To: Design
Subject: Angel-hair cutter attachment, project start

Home cooks who own the clamp-on pasta machine can roll a sheet but still cut fine pasta with a knife. We want a slide-on cutter attachment, turned by the machine's own crank, that cuts a rolled sheet into angel hair. Plan for 40,000 a year at a factory cost of about €10 each.

The sheet is 140 mm wide and 0.5 to 1.2 mm thick. It goes in at the top. Strands 1.5 mm wide, within 0.1 mm, must drop out underneath without wrapping round anything.

The machine fixes two interfaces:

- Mounting: the face leans 40° from the vertical and carries two guides. Each takes a tongue 1.5 mm thick and 26 mm long. The tongues measure 153 mm over their outer edges and lie 4.5 mm beyond the sloping edge of the attachment. It must go on and off by hand, without tools.
- Crank: the arm is 100 mm long. A cook pushes with up to 20 N, clockwise, at up to 80 rpm. The tip needs a 7.5 mm bore with two opposite notches, 2.5 mm wide and 10 mm across, and its lugs must engage by at least 10 mm.

The attachment may be at most 200 mm long, 75 mm deep and 42 mm high, and weigh at most 0.8 kg, so that it stores in the machine's box and lifts easily.

It lives among flour and damp dough. It is brushed clean and never washed. Whatever touches dough must meet the EU food-contact rules. The places where dough collects must be open to a brush, with household tools at most, without disturbing the cutting setting. The drive must be walled off from dough and fingers.

Processes and suppliers are open.

**Design reasoning**

**Ninety cuts at once**

The crank gives 20 N × 0.1 m = 2 N m, and a jam can take all of it. A 140 mm sheet at 1.5 mm a strand makes 93 strands, so every cut happens at once, and every strand has to be taken off something it sticks to.

I cut with two grooved rollers side by side. Each land of one dips into a groove of the other, and their square edges shear the dough. At a 3 mm pitch each roller carries every second strand. Loose discs and spacers on a shaft would avoid the grooving, but that is 96 pieces a roller. An error of 0.01 mm in each, all one way, adds up to 0.96 mm, and I want 0.05 mm of play beside a land. So the rollers are solid, with 48 grooves of 1.58 mm and lands of 1.42 mm. With 15 µm of nickel these become 1.55 and 1.45 mm, which leaves the 0.05 mm. Together the lands of the two rollers span 143.9 mm, about 2 mm more than the sheet on each side.

**The crank sets the roller's diameter**

The notches are 10 mm across, so the journal round them needs a 12 mm hole; I turn it to 11.88 mm. The roller enters its side plate from inside, so the body must be larger: 13 mm at the groove floors. The lands overlap by 1 mm, and a 1.2 mm strand needs room under the opposite land. I allow 1.5 mm, so the grooves are 2.5 mm deep, the rollers 18 mm across and the centres 17 mm apart.

A larger roller would draw the sheet in more readily. At 24 mm outside and 19 mm root, though, the grooved lengths alone weigh 0.41 kg each, which is 0.82 kg for two and over the limit. At 18 mm they weigh 0.215 kg each.

The rollers are C45 bar, turned and grooved with journals and lands in one chucking, then nickel plated. Stainless bar would cost more and be slower to groove, and an attachment that is never washed doesn't need it. The €10 aim decides that.

**Turning the second roller**

Two equal gears of module 1 and 17 teeth fit the 17 mm centres exactly. I put them at the end away from the crank. At the crank end their bore would have to clear the 12 mm journal, leaving 1.25 mm under the 14.5 mm root circle. At the far end the seat is only 8 mm, with a flat to drive the gear and a circlip to hold it.

If a jam sends the whole 2 N m through the gears, the tooth load is 2000 / 8.5 = 235 N. The root stress is 235 / (7 × 1 × 0.30) = 112 MPa, so the pressed and sintered steel, whose grade is not yet chosen, must bear that repeatedly. The same gear fits both rollers.

The cook also pushes and pulls the crank endways. The drive roller's 15 mm shoulder and its gear's hub straddle the gear-end plate, which takes the push after 0.05 mm and the pull after 0.2 mm. The driven roller floats 0.3 mm each way and follows the grooves, so this thrust doesn't cross the lands.

**A frame that can be closed round the rollers**

A single folded channel would save pieces, but the driven roller is 162 mm long and the walls stand 145 mm apart, so it couldn't enter closed holes. I use two side plates on two shouldered tie rods. The plates are 1.5 mm DC01, blanked, drawn, trimmed, pierced and chromed, and their bearing holes are reamed in one jig. A 4 mm rim stiffens each plate. On the sloping rear edge the drawn rim steps out to form the mounting tongue.

The journals run straight in the plates. Bushes would add four pieces to every cutter, and cost argues against them. The worst load is the 250 N tooth force, raised to about 260 N because the gear overhangs. Over 9.88 × 1.5 mm that is 17.5 MPa, at 0.04 m/s. Even with grease that stays open until a wear test with flour in it; if the holes wear, the plates need bushes after all.

The covers are 0.5 mm DC01 from a progressive die, chromed. Both slope down to the feed slot. Their end tabs are folded double to 1.54 mm and press into 1.5 mm slots in the plates, so the slot punch is no narrower than the sheet it pierces. End caps, drawn from the same 0.5 mm steel, nest in the plates' rims. One countersunk M3 screw holds each, in a standoff clinched into the plate.

**Getting the strands off**

A rigid scraper would need a gap for journal play and runout, and thin dough would creep into it. I use sprung combs of 0.4 mm stainless 301, one under each roller, with a 1.2 mm tooth in every groove. Each comb is bent 6° further than it sits, so its tips are sprung by about 1.4 mm against the groove floors. I estimate about 1 N a tooth on average, to be tested.

A 2 × 7.5 mm bar of S355 backs each comb, with tenons keyed into both plates. Four M3 screws hold the comb from below. The combs stand about 4.1 mm apart just below the tips and 10 mm apart at the bottom of their upright webs, and the strands fall between them.

**Assembly**

I buy the nuts, screws, standoffs and circlips. The gear-end plate gets its standoff, tie rods and nuts. The meshed rollers go in together, then the comb bars and covers. The crank-end plate closes the frame while nothing is sprung yet. Gears, circlips and grease follow, then the combs from below, and the caps last.

**Check against the brief**

- Strand width: met, 1.45 to 1.55 mm as plated against 1.4 to 1.6 mm, if grooving errors stay within 0.05 mm. The sheet's two edge strands are whatever is left over and can miss this; whoever set the brief has yet to say whether they may.
- Sheet: met for 140 mm width, with 143.9 mm of lands. For 1.2 mm thickness, the 1.5 mm under a land shrinks to 1.5 − 0.03 − 0.07 = 1.4 mm with plating and journal play, which is still enough. At 0.5 mm the 1 mm overlap passes right through the sheet; how cleanly it cuts is to be tested. How well the rollers draw the sheet in is to be tested.
- Strands dropping free: to be tested, with the comb force and an estimated 650 MPa in the hardest-pressed teeth.
- 2 N m at 80 rpm: not shown for the gear teeth until a grade's fatigue strength is set against their 112 MPa. Met by calculation for the pressure in the crank notches, where each lug puts 2000 / (2 × 4.375) = 229 N on 1.25 × 10 mm, or 18 MPa, where C45 yields at over 300 MPa. The flat under a gear bears about 2000 / 2.6 = 770 N near one edge; that and bearing wear are to be tested.
- Crank: met in its sizes. The notches are 12 mm deep for 10 mm of engagement. The wall outside their corners is only 0.8 mm, and thinner at the chamfered mouth; its stress under the lugs must be worked out before release.
- Guides: the tongues meet the given sizes, 1.5 × 26 mm, 4.5 mm out and 2 × (72.5 + 4) = 153 mm over their edges; the fit is to be tested on a machine.
- On and off by hand: to be tested. No tool is needed, but lifted by one end it can cock on two such short tongues. There is no latch either. Its weight along the guides is 0.72 × 9.81 × cos 40° = 5.4 N, less than a 20 N upward push on the crank, so as drawn only friction or the cook's other hand holds it. But that push comes at one end, 88 mm from the middle, and 100 − 22 = 78 mm out from the tongues, so it wedges them in the guides. Over their 26 mm length it presses with 2 × 20 × (88 + 78) / 26 = 255 N, which at an assumed friction of 0.15 holds 38 N. Before release this must be tried in floury guides; if the cutter still creeps up, it must get a catch released by hand.
- Size: met, 177 × 67 × 37 mm of the 200 × 75 × 42 mm allowed.
- Mass: met at about 0.72 kg of 0.8 kg, though I aimed for 0.67 kg.
- Food contact: to be tested on the plated and passivated surfaces.
- Cleaning: met for the combs and the grooves, since each comb comes off with four screws while the frame stays shut. Behind the covers a brush reaches only through gaps of a few millimetres beside the comb bars, so that is to be tested; if dough stays there, the covers must be made to come off with the frame shut.
- Drive walled off: met for the gears against fingers and dough, behind plate and cap. Slits under 1 mm wide stay open beside the tongues, where some flour can get in. The journals sit close to the dough, so all grease is food grade. The 16.5 mm feed slot does let a fingertip near the rollers, and their edges can cut it even on a hand-turned tool. Hand-turned pasta cutters have an open feed, because the sheet must be led in and the lands brushed. So the cover's die strikes two 14 mm signs 0.1 mm deep in the front cover, a crossed-out hand and a crossed-out child, and before release the instructions must say in words to keep fingers off the lands and children away. Whether that is enough, or the slot needs a guard, must be settled by a risk assessment before release.
- Cost: not shown against €10; the pieces, plating and assembly must be costed first. Plain bearing holes, plated carbon steel and the same gear on both rollers serve it.
- 40,000 a year: the press tools and pressed gears are chosen for it. The time to turn and groove 80,000 rollers is still to be checked.

design.py (build123d, millimetres) builds the pieces and their assembly, and ends with product, the parts list, where each made piece names the folder of its shop programs. Its other words: bodies: what moves as one, the first standing still; joins: how the copies of a body hold; joints: a tree, each at 0 in the pose drawn; flexible: thin and springy; couples: gears, screws, belts and cables; order: each copy with the way it comes from, and how far; show: about six seconds of the product at work; stands: false if it is held, hung or bolted down; mounted: what a wall, door or bench holds; bends: pressed aside as the other moves; part_of: the larger machine; yearly: how many are made in a year; spec: the ratings, loads, sizes and flows of such a product.

FILE: design.py
"""Slide-on angel-hair cutter for a home pasta machine. x runs along the rollers, y = 0 is the nip."""
from math import acos, cos, degrees, pi, radians, sin, sqrt, tan

from build123d import *


CRANK_END, GEAR_END = -1, 1  # along x; the crank is on the pasta machine's own crank side and turns clockwise

# Rollers
STRAND = 1.5
PITCH = 2 * STRAND
LANDS = 48
ROLLER_D, ROOT_D = 18, 13
GROOVE_W = 1.58  # a land has 0.05 of play on each side once both rollers are plated
LAND_END = (LANDS * PITCH + STRAND - GROOVE_W) / 2
AXIS_Y, AXIS_Z = 8.5, 21  # the lands overlap by 1
HALF = 72.5  # to the inner face of a side plate
DRIVE_FLOAT = 0.05  # the drive roller's shoulder and gear straddle the gear plate, which takes the crank's push and pull
END_FLOAT = 0.3  # the driven roller and the combs float and follow the grooves, so no thrust crosses the lands
SHOULDER = HALF - END_FLOAT
SHOULDER_D = 15  # thrust face behind the last land
BEARING_D, SOCKET_BEARING_D, PLAY = 10, 12, 0.12  # plating takes 0.05 of the play
STUB_L, CENTRE_D = 5, 4  # plain journal of the driven roller and its centre hole
SOCKET_D, SOCKET_L = 7.5, 15  # takes the tip of the pasta machine's crank
SOCKET_POINT = SOCKET_D / 2 * tan(radians(20))  # left by the drill
NOTCH_W, NOTCH_SPAN, NOTCH_L = 2.5, 10, 12  # for the crank's two lugs
CHAMFER = 0.4

# Gears
MODULE, TEETH, PRESSURE_ANGLE, BACKLASH = 1, 17, 20, 0.2
GEAR_W, GEAR_BORE, GEAR_FLAT = 8, 8, 3
HUB_D, HUB_H, HUB_DRAFT = 13, 1, 10  # the thrust face, which keeps the teeth off the plate
GEAR_RELIEF_D, GEAR_RELIEF_H = 8.4, 0.3  # clears the radius at the seat's shoulder
SEAT_PLAY = 0.08  # the gear slips on: the flat drives it and a circlip holds it
SEAT_D, SEAT_FLAT = GEAR_BORE - SEAT_PLAY, GEAR_FLAT - SEAT_PLAY / 2
CLIP_T, CLIP_GROOVE_D, CLIP_GROOVE_W, CLIP_EDGE = 0.8, 7.6, 0.9, 1.2  # DIN 471 8 x 0.8
CLIP_PLAY = 0.15  # room for the scatter of a sintered gear's width
CLIP_END = GEAR_W + CLIP_PLAY + CLIP_T  # from the seat's shoulder to the groove's outer flank
SEAT_L = CLIP_END + CLIP_EDGE

# Side plates
HEIGHT, FOOT_FRONT, FOOT_REAR = 37, -31, 15
FRONT_SLOPE = 13
MOUNT_SLOPE = 40  # the rear edge follows the pasta machine's sloping face
CORNERS = [(FOOT_FRONT, 0), (FOOT_REAR, 0), (FOOT_REAR + HEIGHT * tan(radians(MOUNT_SLOPE)), HEIGHT),
           (FOOT_FRONT + HEIGHT * tan(radians(FRONT_SLOPE)), HEIGHT)]
CORNER_R = [8, 7, 7, 14]
PLATE_T, RIM_W, RIM_R = 1.5, 4, 3
TONGUE_AT, TONGUE_L, TONGUE_OUT = 16, 26, 4.5  # slides into a guide of the pasta machine
TONGUE_R, TONGUE_ROOT_R, RELIEF_IN = 3.5, 0.6, 3.2
RELIEFS = [(-1, 7), (1, 4.5)]  # below and above the tongue, and their widths
LEAD_L, LEAD_H, LEAD_T = 4, 1.3, 1  # its lip tapers at both ends, and thins at the lower one, to find the guide
MOUNT = Pos(FOOT_REAR, 0) * Rot(0, 0, 90 - MOUNT_SLOPE) * Pos(TONGUE_AT, 0)

# End caps
CAP_T, CAP_INSET, CAP_DRAFT, CAP_R = 0.5, 2, 3, 4.5
CAP_SEAT = HALF + RIM_R - sqrt((RIM_R - PLATE_T) ** 2 - (RIM_R - CAP_INSET) ** 2)  # its edge centres in the rim's radius
CAP_END = 88.5
CAP_DEPTH = CAP_END - CAP_SEAT
CRANK_HOLE = SOCKET_BEARING_D + 1
SCREW_AT, SCREW_D, SCREW_HOLE, CAP_SCREW_L = (0, 12), 3, 3.4, 16  # the screw fills the standoff, so that no dough gets in
SUNK_D, SUNK_H = 5.5, 1.65  # the head of ISO 7046 M3
STANDOFF_D, STANDOFF_L = 4.2, 14  # self-clinching M3: the plate's thread, and the dimple's seat
DIMPLE_D, DIMPLE_H, DIMPLE_R = 3.7, CAP_END - HALF - STANDOFF_L - CAP_T, 0.5  # takes the screw's head flush
SCREW_TOP = CAP_END - DIMPLE_H - (SCREW_HOLE - SCREW_D) / 2 + SUNK_H

# Tie rods
RODS = [(-18, 10.5), (22.5, 26.5)]
ROD_D, THREAD_D, THREAD_PITCH, ROD_END, ROD_HOLE = 6, 4, 0.7, 8, 4.2  # M4 ends
NECK_D = THREAD_D - 0.65 * THREAD_PITCH  # the blank that the thread is rolled on
NUT_AF, NUT_H = 7, 5  # ISO 10511 M4, self-locking

# Covers and combs are bent strips: thickness, half length, flats, bends (angle, inner radius), end tabs (flat, start, width)
COVER_T = 0.5
FRONT = dict(t=COVER_T, half=HALF, flats=[6, 17.5, 3.5], bends=[(97, 6.5), (90, 4.5)], tabs=[(0, 1, 4), (2, 0.5, 2.5)])
REAR = dict(t=COVER_T, half=HALF, flats=[13.5, 6, 14], bends=[(100, 2), (MOUNT_SLOPE, 2)], tabs=[(0, 1, 6), (1, 0.8, 4.5)])
SLOT_W, SLOT_PLAY, HEM_TIGHT = PLATE_T, 0.05, 0.04  # each tab is folded double, so that it shuts its slot and grips both flanks
HEM_W = SLOT_W + HEM_TIGHT
TAB_L, TAB_LEAD = PLATE_T + HEM_W / 2, 0.4  # the fold stands out as a round, tapered nose
LIP_Y, LIP_Z, LIP_SLOPE = -3.5, 30.5, 20  # the front cover's edge of the feed slot
EDGE_Y, EDGE_Z, EDGE_SLOPE = 13, 31.2, 10  # the rear cover's
DENT_AT, DENT_L, DENT_W, DENT_H = 3.5, 11.5, 1.2, 0.3  # at each end of the front cover
DENT_EDGE = 0.4  # it stops just short of the edge
DENT_Z = HALF - DENT_EDGE - DENT_W / 2
SIGN_D, SIGN_LINE, SIGN_H, SIGN_AT = 14, 1, 0.1, 9  # the warning signs struck in the front cover, either side of its middle

# Combs and the bars that back them
COMB_R, COMB_WEB, BAR_W, BAR_T = 1.6, 12.4, 7.5, 2
COMB = dict(t=0.4, half=SHOULDER, flats=[COMB_WEB, BAR_W], bends=[(90, COMB_R)], tabs=[])
TOOTH_W, TOOTH_L, TOOTH_BEVEL = 1.2, 10, 25
COMB_ANGLE, COMB_FREE = 15, 6  # the comb is bent 6 degrees further than it sits: its screws spring the tips 1.4 against the groove floors
COMB_SCREWS, COMB_SCREW_PITCH, COMB_SCREW_L, COMB_HOLE = 4, 39, 4, 3.2  # M3, with a locking patch
COMB_HOLES = [(k - (COMB_SCREWS - 1) / 2) * COMB_SCREW_PITCH for k in range(COMB_SCREWS)]
TENON_W, TENON_POINT, TENON_PLAY = 6.5, 1.5, 0.05  # keys the bar in each plate; play on each side

# Where the pieces lie
ALONG_X = Plane.YZ.location
TURNED = Rot(0, 0, 180)
DRIVE_AXIS, DRIVEN_AXIS = (ALONG_X * Pos(y, AXIS_Z) * Rot(0, 180, 0) for y in (AXIS_Y, -AXIS_Y))  # z toward the crank
FRONT_PLACE = ALONG_X * Pos(LIP_Y, LIP_Z) * Rot(0, 0, 180 - LIP_SLOPE)
REAR_PLACE = TURNED * ALONG_X * Pos(-EDGE_Y, EDGE_Z) * Rot(0, 0, 180 - EDGE_SLOPE)
COMB_PLACE = ALONG_X * Pos(AXIS_Y, AXIS_Z) * Rot(0, 0, COMB_ANGLE - 90) * Pos(0, -ROOT_D / 2 - COMB["t"])
COMB_PLACES = [COMB_PLACE, TURNED * COMB_PLACE]
FOOT = Pos(COMB_WEB + COMB_R + COMB["t"], COMB["t"] + COMB_R + BAR_W / 2) * Rot(0, 90, 0)  # under a comb's foot: x along it, z down
BAR_PLACE = FOOT * Pos(0, 0, -COMB["t"] - BAR_T)
FROM_BASE = (Align.CENTER, Align.CENTER, Align.MIN)
FROM_CORNER = (Align.MIN, Align.MIN, Align.CENTER)


def grooves(last_land):
    """The middle of each groove along a roller that ends in a land at +z (1) or at -z (-1)."""
    return [(k - (LANDS - 1) / 2) * PITCH - last_land * STRAND / 2 for k in range(LANDS)]


def gear_at(end_float):
    """From the middle to the hub of a roller's gear."""
    return HALF + PLATE_T + end_float


def roller_body(last_land, end_float):
    """Lands and grooves, with the journal and the gear's seat at the -z end."""
    seat = Plane.XY.offset(-gear_at(end_float))
    with BuildPart() as body:
        Cylinder(ROLLER_D / 2, 2 * LAND_END)
        for side, length in ((1, SHOULDER), (-1, HALF - end_float)):
            with Locations((0, 0, side * length / 2)):
                Cylinder((SHOULDER_D if side == last_land else ROOT_D) / 2, length)
        with BuildSketch(*[Plane.XY.offset(z) for z in grooves(last_land)]):
            Circle(ROLLER_D)
            Circle(ROOT_D / 2, mode=Mode.SUBTRACT)
        extrude(amount=GROOVE_W / 2, both=True, mode=Mode.SUBTRACT)
        with BuildSketch():
            Circle((BEARING_D - PLAY) / 2)
        extrude(amount=-gear_at(end_float))
        with BuildSketch(seat):
            Circle(SEAT_D / 2)
        extrude(amount=-SEAT_L)
        chamfer(body.edges().sort_by(Axis.Z)[0], CHAMFER)
        with BuildSketch(seat.offset(-CLIP_END)):
            Circle(SEAT_D)
            Circle(CLIP_GROOVE_D / 2, mode=Mode.SUBTRACT)
        extrude(amount=CLIP_GROOVE_W, mode=Mode.SUBTRACT)
        with Locations(seat.location * Pos(0, SEAT_FLAT)):
            Box(SEAT_D, SEAT_D, SEAT_L, align=(Align.CENTER, Align.MIN, Align.MAX), mode=Mode.SUBTRACT)
    return body.part


def make_drive_roller():
    with BuildPart() as roller:
        add(roller_body(-1, DRIVE_FLOAT))
        Cylinder((SOCKET_BEARING_D - PLAY) / 2, CAP_END, align=FROM_BASE)
        with Locations((0, 0, CAP_END)):
            Hole(SOCKET_D / 2, SOCKET_L)
        with Locations((0, 0, CAP_END - SOCKET_L - SOCKET_POINT)):
            Cone(0, SOCKET_D / 2, SOCKET_POINT, align=FROM_BASE, mode=Mode.SUBTRACT)
        chamfer(roller.edges().group_by(Axis.Z)[-1], CHAMFER)
        with BuildSketch(Plane.XY.offset(CAP_END)):
            Rectangle(NOTCH_W, NOTCH_SPAN)
        extrude(amount=-NOTCH_L, mode=Mode.SUBTRACT)
    return roller.part


def make_driven_roller():
    with BuildPart() as roller:
        add(roller_body(1, END_FLOAT))
        Cylinder((BEARING_D - PLAY) / 2, HALF + STUB_L, align=FROM_BASE)
        chamfer(roller.edges().sort_by(Axis.Z)[-1], CHAMFER)
        with Locations((0, 0, HALF + STUB_L - CENTRE_D / 2)):
            Cone(0, CENTRE_D / 2, CENTRE_D / 2, align=FROM_BASE, mode=Mode.SUBTRACT)
    return roller.part


def gear_teeth():
    pitch_r = MODULE * TEETH / 2
    base_r, root_r, tip_r = pitch_r * cos(radians(PRESSURE_ANGLE)), pitch_r - 1.25 * MODULE, pitch_r + MODULE

    def flank(r, side):
        """The point of an involute flank at radius r, on the tooth that points along -x."""
        at_r, at_pitch = acos(base_r / max(r, base_r)), radians(PRESSURE_ANGLE)
        half = (pi * MODULE - BACKLASH) / (4 * pitch_r) + tan(at_pitch) - at_pitch - tan(at_r) + at_r
        return Vector(-r, 0).rotate(Axis.Z, side * degrees(half))

    with BuildSketch() as tooth:
        with BuildLine():
            for side in (1, -1):
                Polyline((0, 0), flank(root_r, side), flank(base_r, side))
                Spline([flank(base_r + (tip_r - base_r) * (k / 5) ** 2, side) for k in range(6)])
            ThreePointArc(flank(tip_r, 1), (-tip_r, 0), flank(tip_r, -1))
        make_face()
    with BuildSketch() as wheel:
        Circle(root_r)
        with PolarLocations(0, TEETH):
            add(tooth.sketch)
        fillet([v for v in wheel.vertices() if Vector(v).length < root_r + 0.01 and v.Y], 0.3 * MODULE)
    return wheel.sketch


def flatted(d, flat):
    with BuildSketch() as shape:
        Circle(d / 2)
        split(bisect_by=Plane.XZ.offset(-flat))
    return shape.sketch


def make_gear():
    with BuildPart() as gear:
        extrude(gear_teeth(), GEAR_W - HUB_H)
        with Locations((0, 0, GEAR_W - HUB_H)):
            Cone(HUB_D / 2 + HUB_H * tan(radians(HUB_DRAFT)), HUB_D / 2, HUB_H, align=FROM_BASE)
        extrude(flatted(GEAR_BORE, GEAR_FLAT), GEAR_W, mode=Mode.SUBTRACT)
        with Locations((0, 0, GEAR_W - GEAR_RELIEF_H)):
            Cone(GEAR_RELIEF_D / 2, GEAR_RELIEF_D / 2 + GEAR_RELIEF_H, GEAR_RELIEF_H, align=FROM_BASE, mode=Mode.SUBTRACT)
    return gear.part


def flat_places(strip):
    """Where each flat of a bent strip starts, on its outer face: x along the flat, y into the bends."""
    places = [Location()]
    for length, (angle, radius) in zip(strip["flats"], strip["bends"]):
        outer = radius + strip["t"]
        places.append(places[-1] * Pos(length, outer) * Rot(0, 0, angle) * Pos(0, -outer))
    return places


def hemmed_tab(width):
    """A cover's tab, from the plate's inner face along z and back again."""
    with BuildPart() as tab:
        with BuildSketch(Plane.YZ):
            with Locations((HEM_W / 2, 0)):
                SlotOverall(2 * TAB_L, HEM_W, rotation=90)
                SlotOverall(2 * (TAB_L - COVER_T), HEM_W - 2 * COVER_T, rotation=90, mode=Mode.SUBTRACT)
        extrude(amount=width)
        with BuildSketch(Plane.XZ):
            Polygon((0, 0), (width, 0), (width, PLATE_T), (width - TAB_LEAD, TAB_L), (TAB_LEAD, TAB_L), (0, PLATE_T), align=None)
        extrude(amount=2 * HEM_W, both=True, mode=Mode.INTERSECT)
    return tab.part


def bent_strip(strip):
    """A strip that spans the side plates along z, with its tabs at both ends."""
    places = flat_places(strip)
    with BuildPart() as part:
        with BuildSketch():
            with BuildLine():
                line = Line((0, 0), (strip["flats"][0], 0))
                for (angle, radius), length in zip(strip["bends"], strip["flats"][1:]):
                    arc = JernArc(line @ 1, line % 1, radius + strip["t"], angle)
                    line = PolarLine(arc @ 1, length, direction=arc % 1)
                offset(amount=strip["t"], side=Side.LEFT)
            make_face()
        extrude(amount=strip["half"])
        for flat, start, width in strip["tabs"]:
            with Locations(places[flat] * Pos(start, 0, HALF)):
                add(hemmed_tab(width))
        mirror(about=Plane.XY)
    return part.part


def warning_signs():
    """A hand and a child, each crossed out, as seen from the front."""
    with BuildSketch() as signs:
        with GridLocations(2 * SIGN_AT, 0, 2, 1):
            Circle(SIGN_D / 2)
            Circle(SIGN_D / 2 - SIGN_LINE, mode=Mode.SUBTRACT)
        with Locations((-SIGN_AT, -1.8)):  # palm, fingers and thumb
            RectangleRounded(4.8, 3.4, 1)
        with Locations(*[(x - SIGN_AT, y) for x, y in ((-1.8, 0.4), (-0.6, 1.1), (0.6, 1.3), (1.8, 0.8))]):
            SlotOverall(5, 0.8, rotation=90)
        with Locations((-2.7 - SIGN_AT, -1.2)):
            SlotOverall(3.2, 0.9, rotation=135)
        with Locations((SIGN_AT, 2.6)):  # head, trunk, arms and legs
            Circle(1.4)
        with Locations((SIGN_AT, -0.7)):
            RectangleRounded(2.8, 2.8, 0.5)
        with Locations((SIGN_AT, 0)):
            SlotOverall(6, 0.9)
        with Locations((SIGN_AT - 0.75, -2.6), (SIGN_AT + 0.75, -2.6)):
            SlotOverall(3.6, 1, rotation=90)
        with GridLocations(2 * SIGN_AT, 0, 2, 1):  # the bar, clear of the figure
            Rectangle(SIGN_D - 4 * SIGN_LINE, 2 * SIGN_LINE, rotation=-45, mode=Mode.SUBTRACT)
            Rectangle(SIGN_D - SIGN_LINE, SIGN_LINE, rotation=-45)
    return signs.sketch


def make_front_cover():
    face = Plane(flat_places(FRONT)[1] * Pos(DENT_AT + DENT_L / 2, 0) * Rot(-90, 0, 0))  # z into the cover
    with BuildPart() as cover:
        add(bent_strip(FRONT))
        for depth, mode in ((COVER_T, Mode.ADD), (0, Mode.SUBTRACT)):
            with BuildSketch(face.offset(depth)):
                with GridLocations(0, 2 * DENT_Z, 1, 2):
                    RectangleRounded(DENT_L, DENT_W, 1.5 * DENT_H)
            extrude(amount=DENT_H, taper=45, mode=mode)
        with BuildSketch(Plane(face.location * Rot(180, 0, 0) * Rot(0, 0, 90))):  # upright, z out of the cover
            add(warning_signs())
        extrude(amount=-SIGN_H, mode=Mode.SUBTRACT)
    return cover.part


def make_rear_cover():
    return bent_strip(REAR)


def comb_gaps():
    return [grooves(1)[0] - STRAND + k * PITCH for k in range(LANDS + 1)]


def make_comb():
    with BuildPart() as comb:
        add(bent_strip(COMB))
        with BuildSketch(Plane.XZ):  # a gap for each land leaves a tooth in each groove
            with Locations(*[(0, z) for z in comb_gaps()]):
                SlotOverall(2 * TOOTH_L, PITCH - TOOTH_W)
            with Locations((0, comb_gaps()[-1])):
                Rectangle(2 * TOOTH_L, PITCH, align=(Align.CENTER, Align.MIN))
        extrude(amount=-COMB["t"], mode=Mode.SUBTRACT)
        with BuildSketch():  # chisel tips
            Polygon((0, 0), (COMB["t"] / tan(radians(TOOTH_BEVEL)), 0), (0, COMB["t"]), align=None)
        extrude(amount=HALF, both=True, mode=Mode.SUBTRACT)
        with Locations(*[FOOT * Pos(x, 0) for x in COMB_HOLES]):
            Hole(COMB_HOLE / 2, COMB["t"])
    return comb.part


def bar_outline():
    """The corners of a comb bar, with a pointed tenon at each end."""
    quarter = [(SHOULDER, BAR_W / 2), (SHOULDER, TENON_W / 2), (HALF + PLATE_T + END_FLOAT, TENON_W / 2),
               (HALF + PLATE_T + END_FLOAT + TENON_POINT, TENON_W / 4)]
    end = [(x, -y) for x, y in quarter] + quarter[::-1]
    return end + [(-x, -y) for x, y in end]


def make_comb_bar():
    with BuildPart() as bar:
        with BuildSketch():
            Polygon(*bar_outline(), align=None)
            with Locations(*[(x, 0) for x in COMB_HOLES]):
                Circle(SCREW_D / 2, mode=Mode.SUBTRACT)
        extrude(amount=BAR_T)
    return bar.part


def outline():
    """The side plate's shape over its rim."""
    with BuildSketch() as shape:
        Polygon(*CORNERS, align=None)
        for corner, radius in zip(CORNERS, CORNER_R):
            fillet(shape.vertices().sort_by_distance((*corner, 0))[0], radius)
    return shape.sketch


def plate_form(inset, width):
    """The tray that a side plate is drawn to, filled: its outside at inset 0, its inside at one thickness."""
    with BuildPart() as form:
        with BuildSketch(Plane.YZ.offset(inset)) as shape:
            add(outline())
            with Locations(MOUNT * Pos(0, -TONGUE_OUT)):
                RectangleRounded(TONGUE_L + 2 * TONGUE_R, 3 * TONGUE_OUT, TONGUE_R, align=(Align.CENTER, Align.MIN))
            for side in (1, -1):
                root = MOUNT * Pos(side * (TONGUE_L / 2 + TONGUE_R), TONGUE_ROOT_R)
                fillet(shape.vertices().sort_by_distance(root.position)[0], TONGUE_ROOT_R)
            offset(amount=-inset)
        extrude(amount=width - inset)
        fillet(form.edges().group_by(Axis.X)[0], RIM_R - inset)
    return form.part


def plate_holes(hand):
    """Place and diameter of the bearings, and of the other holes, in the plate at that end."""
    bearings = [((AXIS_Y, AXIS_Z), SOCKET_BEARING_D if hand == CRANK_END else BEARING_D), ((-AXIS_Y, AXIS_Z), BEARING_D)]
    return bearings, [(SCREW_AT, STANDOFF_D), *[(at, ROD_HOLE) for at in RODS]]


def plate_slots():
    """Corner, length and width of the slots for the covers' tabs and the comb bars' tenons."""
    tabs = [(place * flat_places(strip)[flat] * Pos(start - SLOT_PLAY, HEM_TIGHT / 2), width + 2 * SLOT_PLAY, SLOT_W)
            for strip, place in ((FRONT, FRONT_PLACE), (REAR, REAR_PLACE)) for flat, start, width in strip["tabs"]]
    corner = flat_places(COMB)[1] * Pos((BAR_W - TENON_W) / 2 - TENON_PLAY, COMB["t"] - TENON_PLAY)
    return tabs + [(place * corner, TENON_W + 2 * TENON_PLAY, BAR_T + 2 * TENON_PLAY) for place in COMB_PLACES]


def make_side_plate(hand):
    with BuildPart() as plate:
        add(plate_form(0, RIM_W))
        add(plate_form(PLATE_T, RIM_W), mode=Mode.SUBTRACT)
        with BuildSketch(Plane.YZ):
            for side, width in RELIEFS:
                with Locations(MOUNT * Pos(side * (TONGUE_L + width) / 2, RELIEF_IN)):
                    RectangleRounded(width, 2 * TONGUE_OUT, PLATE_T / 2, align=(Align.CENTER, Align.MAX))
            with Locations(MOUNT * Pos(-TONGUE_L / 2, -TONGUE_OUT)):
                Polygon((0, 0), (LEAD_L, 0), (0, LEAD_T), align=None)
            bearings, others = plate_holes(hand)
            for at, d in bearings + others:
                with Locations(at):
                    Circle(d / 2)
        extrude(amount=RIM_W, mode=Mode.SUBTRACT)
        with BuildSketch(Plane(ALONG_X * MOUNT * Pos(0, 0, RIM_W) * Rot(90, 0, 0))):  # the corners of the tongue's lip
            with Locations((-TONGUE_L / 2, 0)):
                Polygon((0, 0), (0, -LEAD_H), (LEAD_L, 0), align=None)
            mirror(about=Plane.YZ)
        extrude(amount=TONGUE_OUT, mode=Mode.SUBTRACT)
        for corner, length, width in plate_slots():
            with Locations(corner):
                Box(length, width, 2 * PLATE_T, align=FROM_CORNER, mode=Mode.SUBTRACT)
        if hand < 0:
            mirror(about=Plane.YZ, mode=Mode.REPLACE)
    return plate.part


def make_crank_plate():
    return make_side_plate(CRANK_END)


def make_gear_plate():
    return make_side_plate(GEAR_END)

def cap_form(inset):
    """The shell that an end cap is drawn to, filled: its outside at inset 0, its inside at one thickness."""
    end = CAP_DEPTH - inset
    with BuildPart() as form:
        with BuildSketch(Plane.YZ):
            add(outline())
            offset(amount=-CAP_INSET - inset)
        extrude(amount=end, taper=CAP_DRAFT)
        fillet(form.edges().group_by(Axis.X)[-1], CAP_R - inset)
        floor_r = DIMPLE_D / 2 + inset * tan(radians(45 / 2))
        with Locations(ALONG_X * Pos(*SCREW_AT, end - DIMPLE_H)):
            Cone(floor_r, floor_r + DIMPLE_H, DIMPLE_H, align=FROM_BASE, mode=Mode.SUBTRACT)
        mouth = form.edges(Select.LAST).filter_by(GeomType.CIRCLE).sort_by(Axis.X)[-1]
        fillet(mouth, DIMPLE_R + CAP_T - inset)
    return form.part


def cap_holes(hand):
    return [(SCREW_AT, SCREW_HOLE), ((AXIS_Y, AXIS_Z), CRANK_HOLE)] if hand == CRANK_END else [(SCREW_AT, SCREW_HOLE)]


def make_end_cap(hand):
    with BuildPart() as cap:
        add(cap_form(0))
        add(cap_form(CAP_T), mode=Mode.SUBTRACT)
        with BuildSketch(Plane.YZ):
            for at, d in cap_holes(hand):
                with Locations(at):
                    Circle(d / 2)
        extrude(amount=CAP_DEPTH, mode=Mode.SUBTRACT)
        if hand < 0:
            mirror(about=Plane.YZ, mode=Mode.REPLACE)
    return cap.part


def make_crank_cap():
    return make_end_cap(CRANK_END)


def make_gear_cap():
    return make_end_cap(GEAR_END)


def make_tie_rod():
    with BuildPart() as rod:
        Cylinder(ROD_D / 2, 2 * HALF)
        Cylinder(NECK_D / 2, 2 * (HALF + THREAD_PITCH))
        with Locations((0, 0, HALF + THREAD_PITCH)):
            Cylinder(THREAD_D / 2, ROD_END - THREAD_PITCH, align=FROM_BASE)
        mirror(about=Plane.XY)
    return rod.part


def make_nut():
    with BuildPart() as nut:
        with BuildSketch():
            RegularPolygon(NUT_AF / 2, 6, major_radius=False)
            Circle(THREAD_D / 2, mode=Mode.SUBTRACT)
        extrude(amount=NUT_H)
    return nut.part


def make_standoff():
    # its hexagon head, which is clinched flush into the plate's inner face and takes the screw's pull, is left off
    with BuildPart() as standoff:
        Cylinder(STANDOFF_D / 2, STANDOFF_L, align=FROM_BASE)
        Hole(SCREW_D / 2)
    return standoff.part

def make_circlip():
    back, lug_w, lug_h, gap, eye = 1.5, 2.4, 3.2, 1.8, 1.2  # DIN 471 8 x 0.8
    inner = CLIP_GROOVE_D / 2
    with BuildPart() as clip:
        with BuildSketch():
            with Locations((0, -0.2 * back)):
                Circle(inner + 0.8 * back)
            Rectangle(gap + 2 * lug_w, inner + lug_h, align=(Align.CENTER, Align.MIN))
            Circle(inner + lug_h, mode=Mode.INTERSECT)
            Circle(inner, mode=Mode.SUBTRACT)
            Rectangle(gap, inner + lug_h, align=(Align.CENTER, Align.MIN), mode=Mode.SUBTRACT)
            with Locations((0, inner + lug_h / 2)), GridLocations(gap + lug_w, 0, 2, 1):
                Circle(eye / 2, mode=Mode.SUBTRACT)
        extrude(amount=CLIP_T)
    return clip.part


def cross_recess(top):
    length, width, depth = 3, 0.7, 1.5
    with BuildPart() as cross:
        with BuildSketch(Plane.XY.offset(top)):
            Rectangle(length, width)
            Rectangle(width, length)
        extrude(amount=-depth)
    return cross.part


def make_cap_screw():
    with BuildPart() as screw:
        with BuildSketch():
            Circle(SUNK_D / 2)
        extrude(amount=-SUNK_H)
        chamfer(screw.edges().sort_by(Axis.Z)[0], (SUNK_D - SCREW_D) / 2)
        with BuildSketch():
            Circle(SCREW_D / 2)
        extrude(amount=-CAP_SCREW_L)
        add(cross_recess(0), mode=Mode.SUBTRACT)
    return screw.part


def make_comb_screw():
    head_d, head_h = 5.6, 2.4  # ISO 7045 M3
    with BuildPart() as screw:
        Cylinder(head_d / 2, head_h, align=FROM_BASE)
        fillet(screw.edges().sort_by(Axis.Z)[-1], head_h / 2)
        with BuildSketch():
            Circle(SCREW_D / 2)
        extrude(amount=-COMB_SCREW_L)
        add(cross_recess(head_h), mode=Mode.SUBTRACT)
    return screw.part


def outward(hand, x, at):
    """A place at (y, z), x from the middle toward one end, with its z axis pointing out."""
    return ALONG_X * Pos(*at, hand * x) * Rot(0, 0 if hand > 0 else 180, 0)


if __name__ == "__main__":
    gear, clip, comb, bar, comb_screw = make_gear(), make_circlip(), make_comb(), make_comb_bar(), make_comb_screw()
    rod, nut, standoff, cap_screw = make_tie_rod(), make_nut(), make_standoff(), make_cap_screw()
    seats = [axis * Pos(0, 0, -gear_at(end_float)) for axis, end_float in ((DRIVE_AXIS, DRIVE_FLOAT), (DRIVEN_AXIS, END_FLOAT))]
    assembly = Compound(children=[
        Pos(GEAR_END * HALF, 0, 0) * make_gear_plate(),  # Gear plate-1
        Pos(CRANK_END * HALF, 0, 0) * make_crank_plate(),  # Crank plate-1
        Pos(GEAR_END * CAP_SEAT, 0, 0) * make_gear_cap(),  # Gear cap-1
        Pos(CRANK_END * CAP_SEAT, 0, 0) * make_crank_cap(),  # Crank cap-1
        FRONT_PLACE * make_front_cover(),  # Front cover-1
        REAR_PLACE * make_rear_cover(),  # Rear cover-1
        DRIVE_AXIS * make_drive_roller(),  # Drive roller-1
        DRIVEN_AXIS * make_driven_roller(),  # Driven roller-1
        *[seat * Pos(0, 0, -GEAR_W) * gear for seat in seats],  # Gear
        *[seat * Pos(0, 0, -CLIP_END) * clip for seat in seats],  # Circlip
        *[place * comb for place in COMB_PLACES],  # Comb
        *[place * BAR_PLACE * bar for place in COMB_PLACES],  # Comb bar
        *[place * FOOT * Pos(x, 0) * comb_screw for place in COMB_PLACES for x in COMB_HOLES],  # Comb screw
        *[ALONG_X * Pos(*at) * rod for at in RODS],  # Tie rod
        *[outward(hand, HALF + PLATE_T, at) * nut for hand in (GEAR_END, CRANK_END) for at in RODS],  # Nut
        *[outward(hand, HALF, SCREW_AT) * standoff for hand in (GEAR_END, CRANK_END)],  # Standoff
        *[outward(hand, SCREW_TOP, SCREW_AT) * cap_screw for hand in (GEAR_END, CRANK_END)],  # Cap screw
    ])


def m3(male, start, end):
    return {"male": male, "d": SCREW_D, "pitch": 0.5, "from": start, "to": end}


def comb_steps(number, side):
    """A comb goes in from below once the frame is shut, and its screws draw it against its bar."""
    screws = [f"Comb screw-{(number - 1) * COMB_SCREWS + k + 1}" for k in range(COMB_SCREWS)]
    return [{"put": [f"Comb-{number}"], "from": [0, 0, -1], "travel": 20},
            {"put": screws, "from": [0, side * sin(radians(COMB_ANGLE)), -cos(radians(COMB_ANGLE))], "travel": 15}]


CRANK_SIDE, GEAR_SIDE = [CRANK_END, 0, 0], [GEAR_END, 0, 0]
CHROMED = {"material": "steel DC01", "finish": "chrome"}
product = {
    "name": "Angel-hair pasta cutter attachment",
    "yearly": 40000,
    "part_of": "pasta machine",
    # in use the plates' tongues hang in the pasta machine's guides and lift out; off the machine it lies on its rims
    "stands": False, "mounted": ["Gear plate-1", "Crank plate-1"],
    "pieces": {
        "Gear plate": {"folder": "gear_plate", **CHROMED},
        "Crank plate": {"folder": "crank_plate", **CHROMED},
        "Gear cap": {"folder": "gear_cap", **CHROMED},
        "Crank cap": {"folder": "crank_cap", **CHROMED},
        "Front cover": {"folder": "front_cover", **CHROMED},
        "Rear cover": {"folder": "rear_cover", **CHROMED},
        "Drive roller": {"folder": "drive_roller", "material": "steel C45", "finish": "nickel"},
        "Driven roller": {"folder": "driven_roller", "material": "steel C45", "finish": "nickel"},
        "Gear": {"folder": "gear", "material": "sintered steel", "finish": "steel"},  # the food-grade grease on teeth and journals is left off
        "Comb": {"folder": "comb", "material": "stainless spring steel 301", "finish": "stainless steel", "flexible": True},
        "Comb bar": {"folder": "comb_bar", "material": "structural steel S355", "finish": "nickel",
                     "threads": [m3(False, [x, 0, 0], [x, 0, BAR_T]) for x in COMB_HOLES]},
        "Tie rod": {"folder": "tie_rod", "material": "cold-heading steel C10C", "finish": "nickel"},
        "Nut": {"bought": "ISO10511 M4"},
        "Circlip": {"bought": "shaft circlip DIN 471 8 x 0.8, groove 7.6 x 0.9", "material": "spring steel", "finish": "blackened spring steel",
                    "flexible": True},
        "Standoff": {"bought": f"STANDOFF M3x{STANDOFF_L}"},
        "Cap screw": {"bought": f"countersunk cross-head screw ISO 7046 M3 x {CAP_SCREW_L}", "material": "steel", "finish": "nickel",
                      "threads": [m3(True, [0, 0, -SUNK_H], [0, 0, -CAP_SCREW_L])]},
        "Comb screw": {"bought": f"ISO7045 M3x{COMB_SCREW_L}", "material": "stainless steel 304", "finish": "stainless steel"},
    },
    "bodies": {"frame": [], "drive": ["Drive roller-1", "Gear-1", "Circlip-1"], "driven": ["Driven roller-1", "Gear-2", "Circlip-2"]},
    "joins": [["Circlip-1", "Drive roller-1", "snap"], ["Circlip-2", "Driven roller-1", "snap"],
              ["Standoff-1", "Gear plate-1", "press"], ["Standoff-2", "Crank plate-1", "press"],  # clinched
              *[[cover, plate, "press"] for cover in ("Front cover-1", "Rear cover-1") for plate in ("Gear plate-1", "Crank plate-1")]],  # folded tabs
    "joints": [
        {"name": "drive roller", "type": "hinge", "on": "frame", "moves": "drive", "at": [0, AXIS_Y, AXIS_Z], "axis": [1, 0, 0]},
        {"name": "driven roller", "type": "hinge", "on": "frame", "moves": "driven", "at": [0, -AXIS_Y, AXIS_Z], "axis": [1, 0, 0]},
    ],
    "couples": [{"follows": "driven roller", "drive": "drive roller", "ratio": -1, "between": ["Gear-2", "Gear-1"]}],
    "bends": [["Comb-1", "Drive roller-1"], ["Comb-2", "Driven roller-1"]],
    "order": [
        {"put": ["Gear plate-1"]},
        {"put": ["Standoff-1"], "from": CRANK_SIDE, "travel": 20},
        {"put": ["Tie rod-1", "Tie rod-2"], "from": CRANK_SIDE, "travel": 15},
        {"put": ["Nut-1", "Nut-2"], "from": GEAR_SIDE, "travel": 20},
        {"group": "cutters", "steps": [
            {"put": ["Drive roller-1"]},
            {"put": ["Driven roller-1"], "from": [0, -1, 0], "travel": 10}]},
        {"put": ["@cutters"], "from": CRANK_SIDE, "travel": 165},
        {"put": ["Comb bar-1", "Comb bar-2"], "from": CRANK_SIDE, "travel": 170},
        {"put": ["Front cover-1", "Rear cover-1"], "from": CRANK_SIDE, "travel": 170},
        {"group": "crank side", "steps": [{"put": ["Crank plate-1"]}, {"put": ["Standoff-2"], "from": GEAR_SIDE, "travel": 20}]},
        {"put": ["@crank side"], "from": CRANK_SIDE, "travel": 25},
        {"put": ["Nut-3", "Nut-4"], "from": CRANK_SIDE, "travel": 20},
        {"put": ["Gear-1"], "from": GEAR_SIDE, "travel": 20},
        {"put": ["Gear-2"], "from": GEAR_SIDE, "travel": 20},
        {"put": ["Circlip-1", "Circlip-2"], "from": GEAR_SIDE, "travel": 10},
        *comb_steps(1, 1),
        *comb_steps(2, -1),
        {"put": ["Gear cap-1"], "from": GEAR_SIDE, "travel": 25},
        {"put": ["Cap screw-1"], "from": GEAR_SIDE, "travel": 20},
        {"put": ["Crank cap-1"], "from": CRANK_SIDE, "travel": 25},
        {"put": ["Cap screw-2"], "from": CRANK_SIDE, "travel": 20},
    ],
    "show": [{"move": {"drive roller": 1440}, "seconds": 6, "steady": True}],
    "spec": {"size": [177, 67, 37], "grams": 670, "loads": [{"joint": "drive roller", "newton_metres": 2}],
             "work": [{"drive": "drive roller", "by": "hand", "out": "driven roller", "travel": 360, "newtons": 1000}]},
}
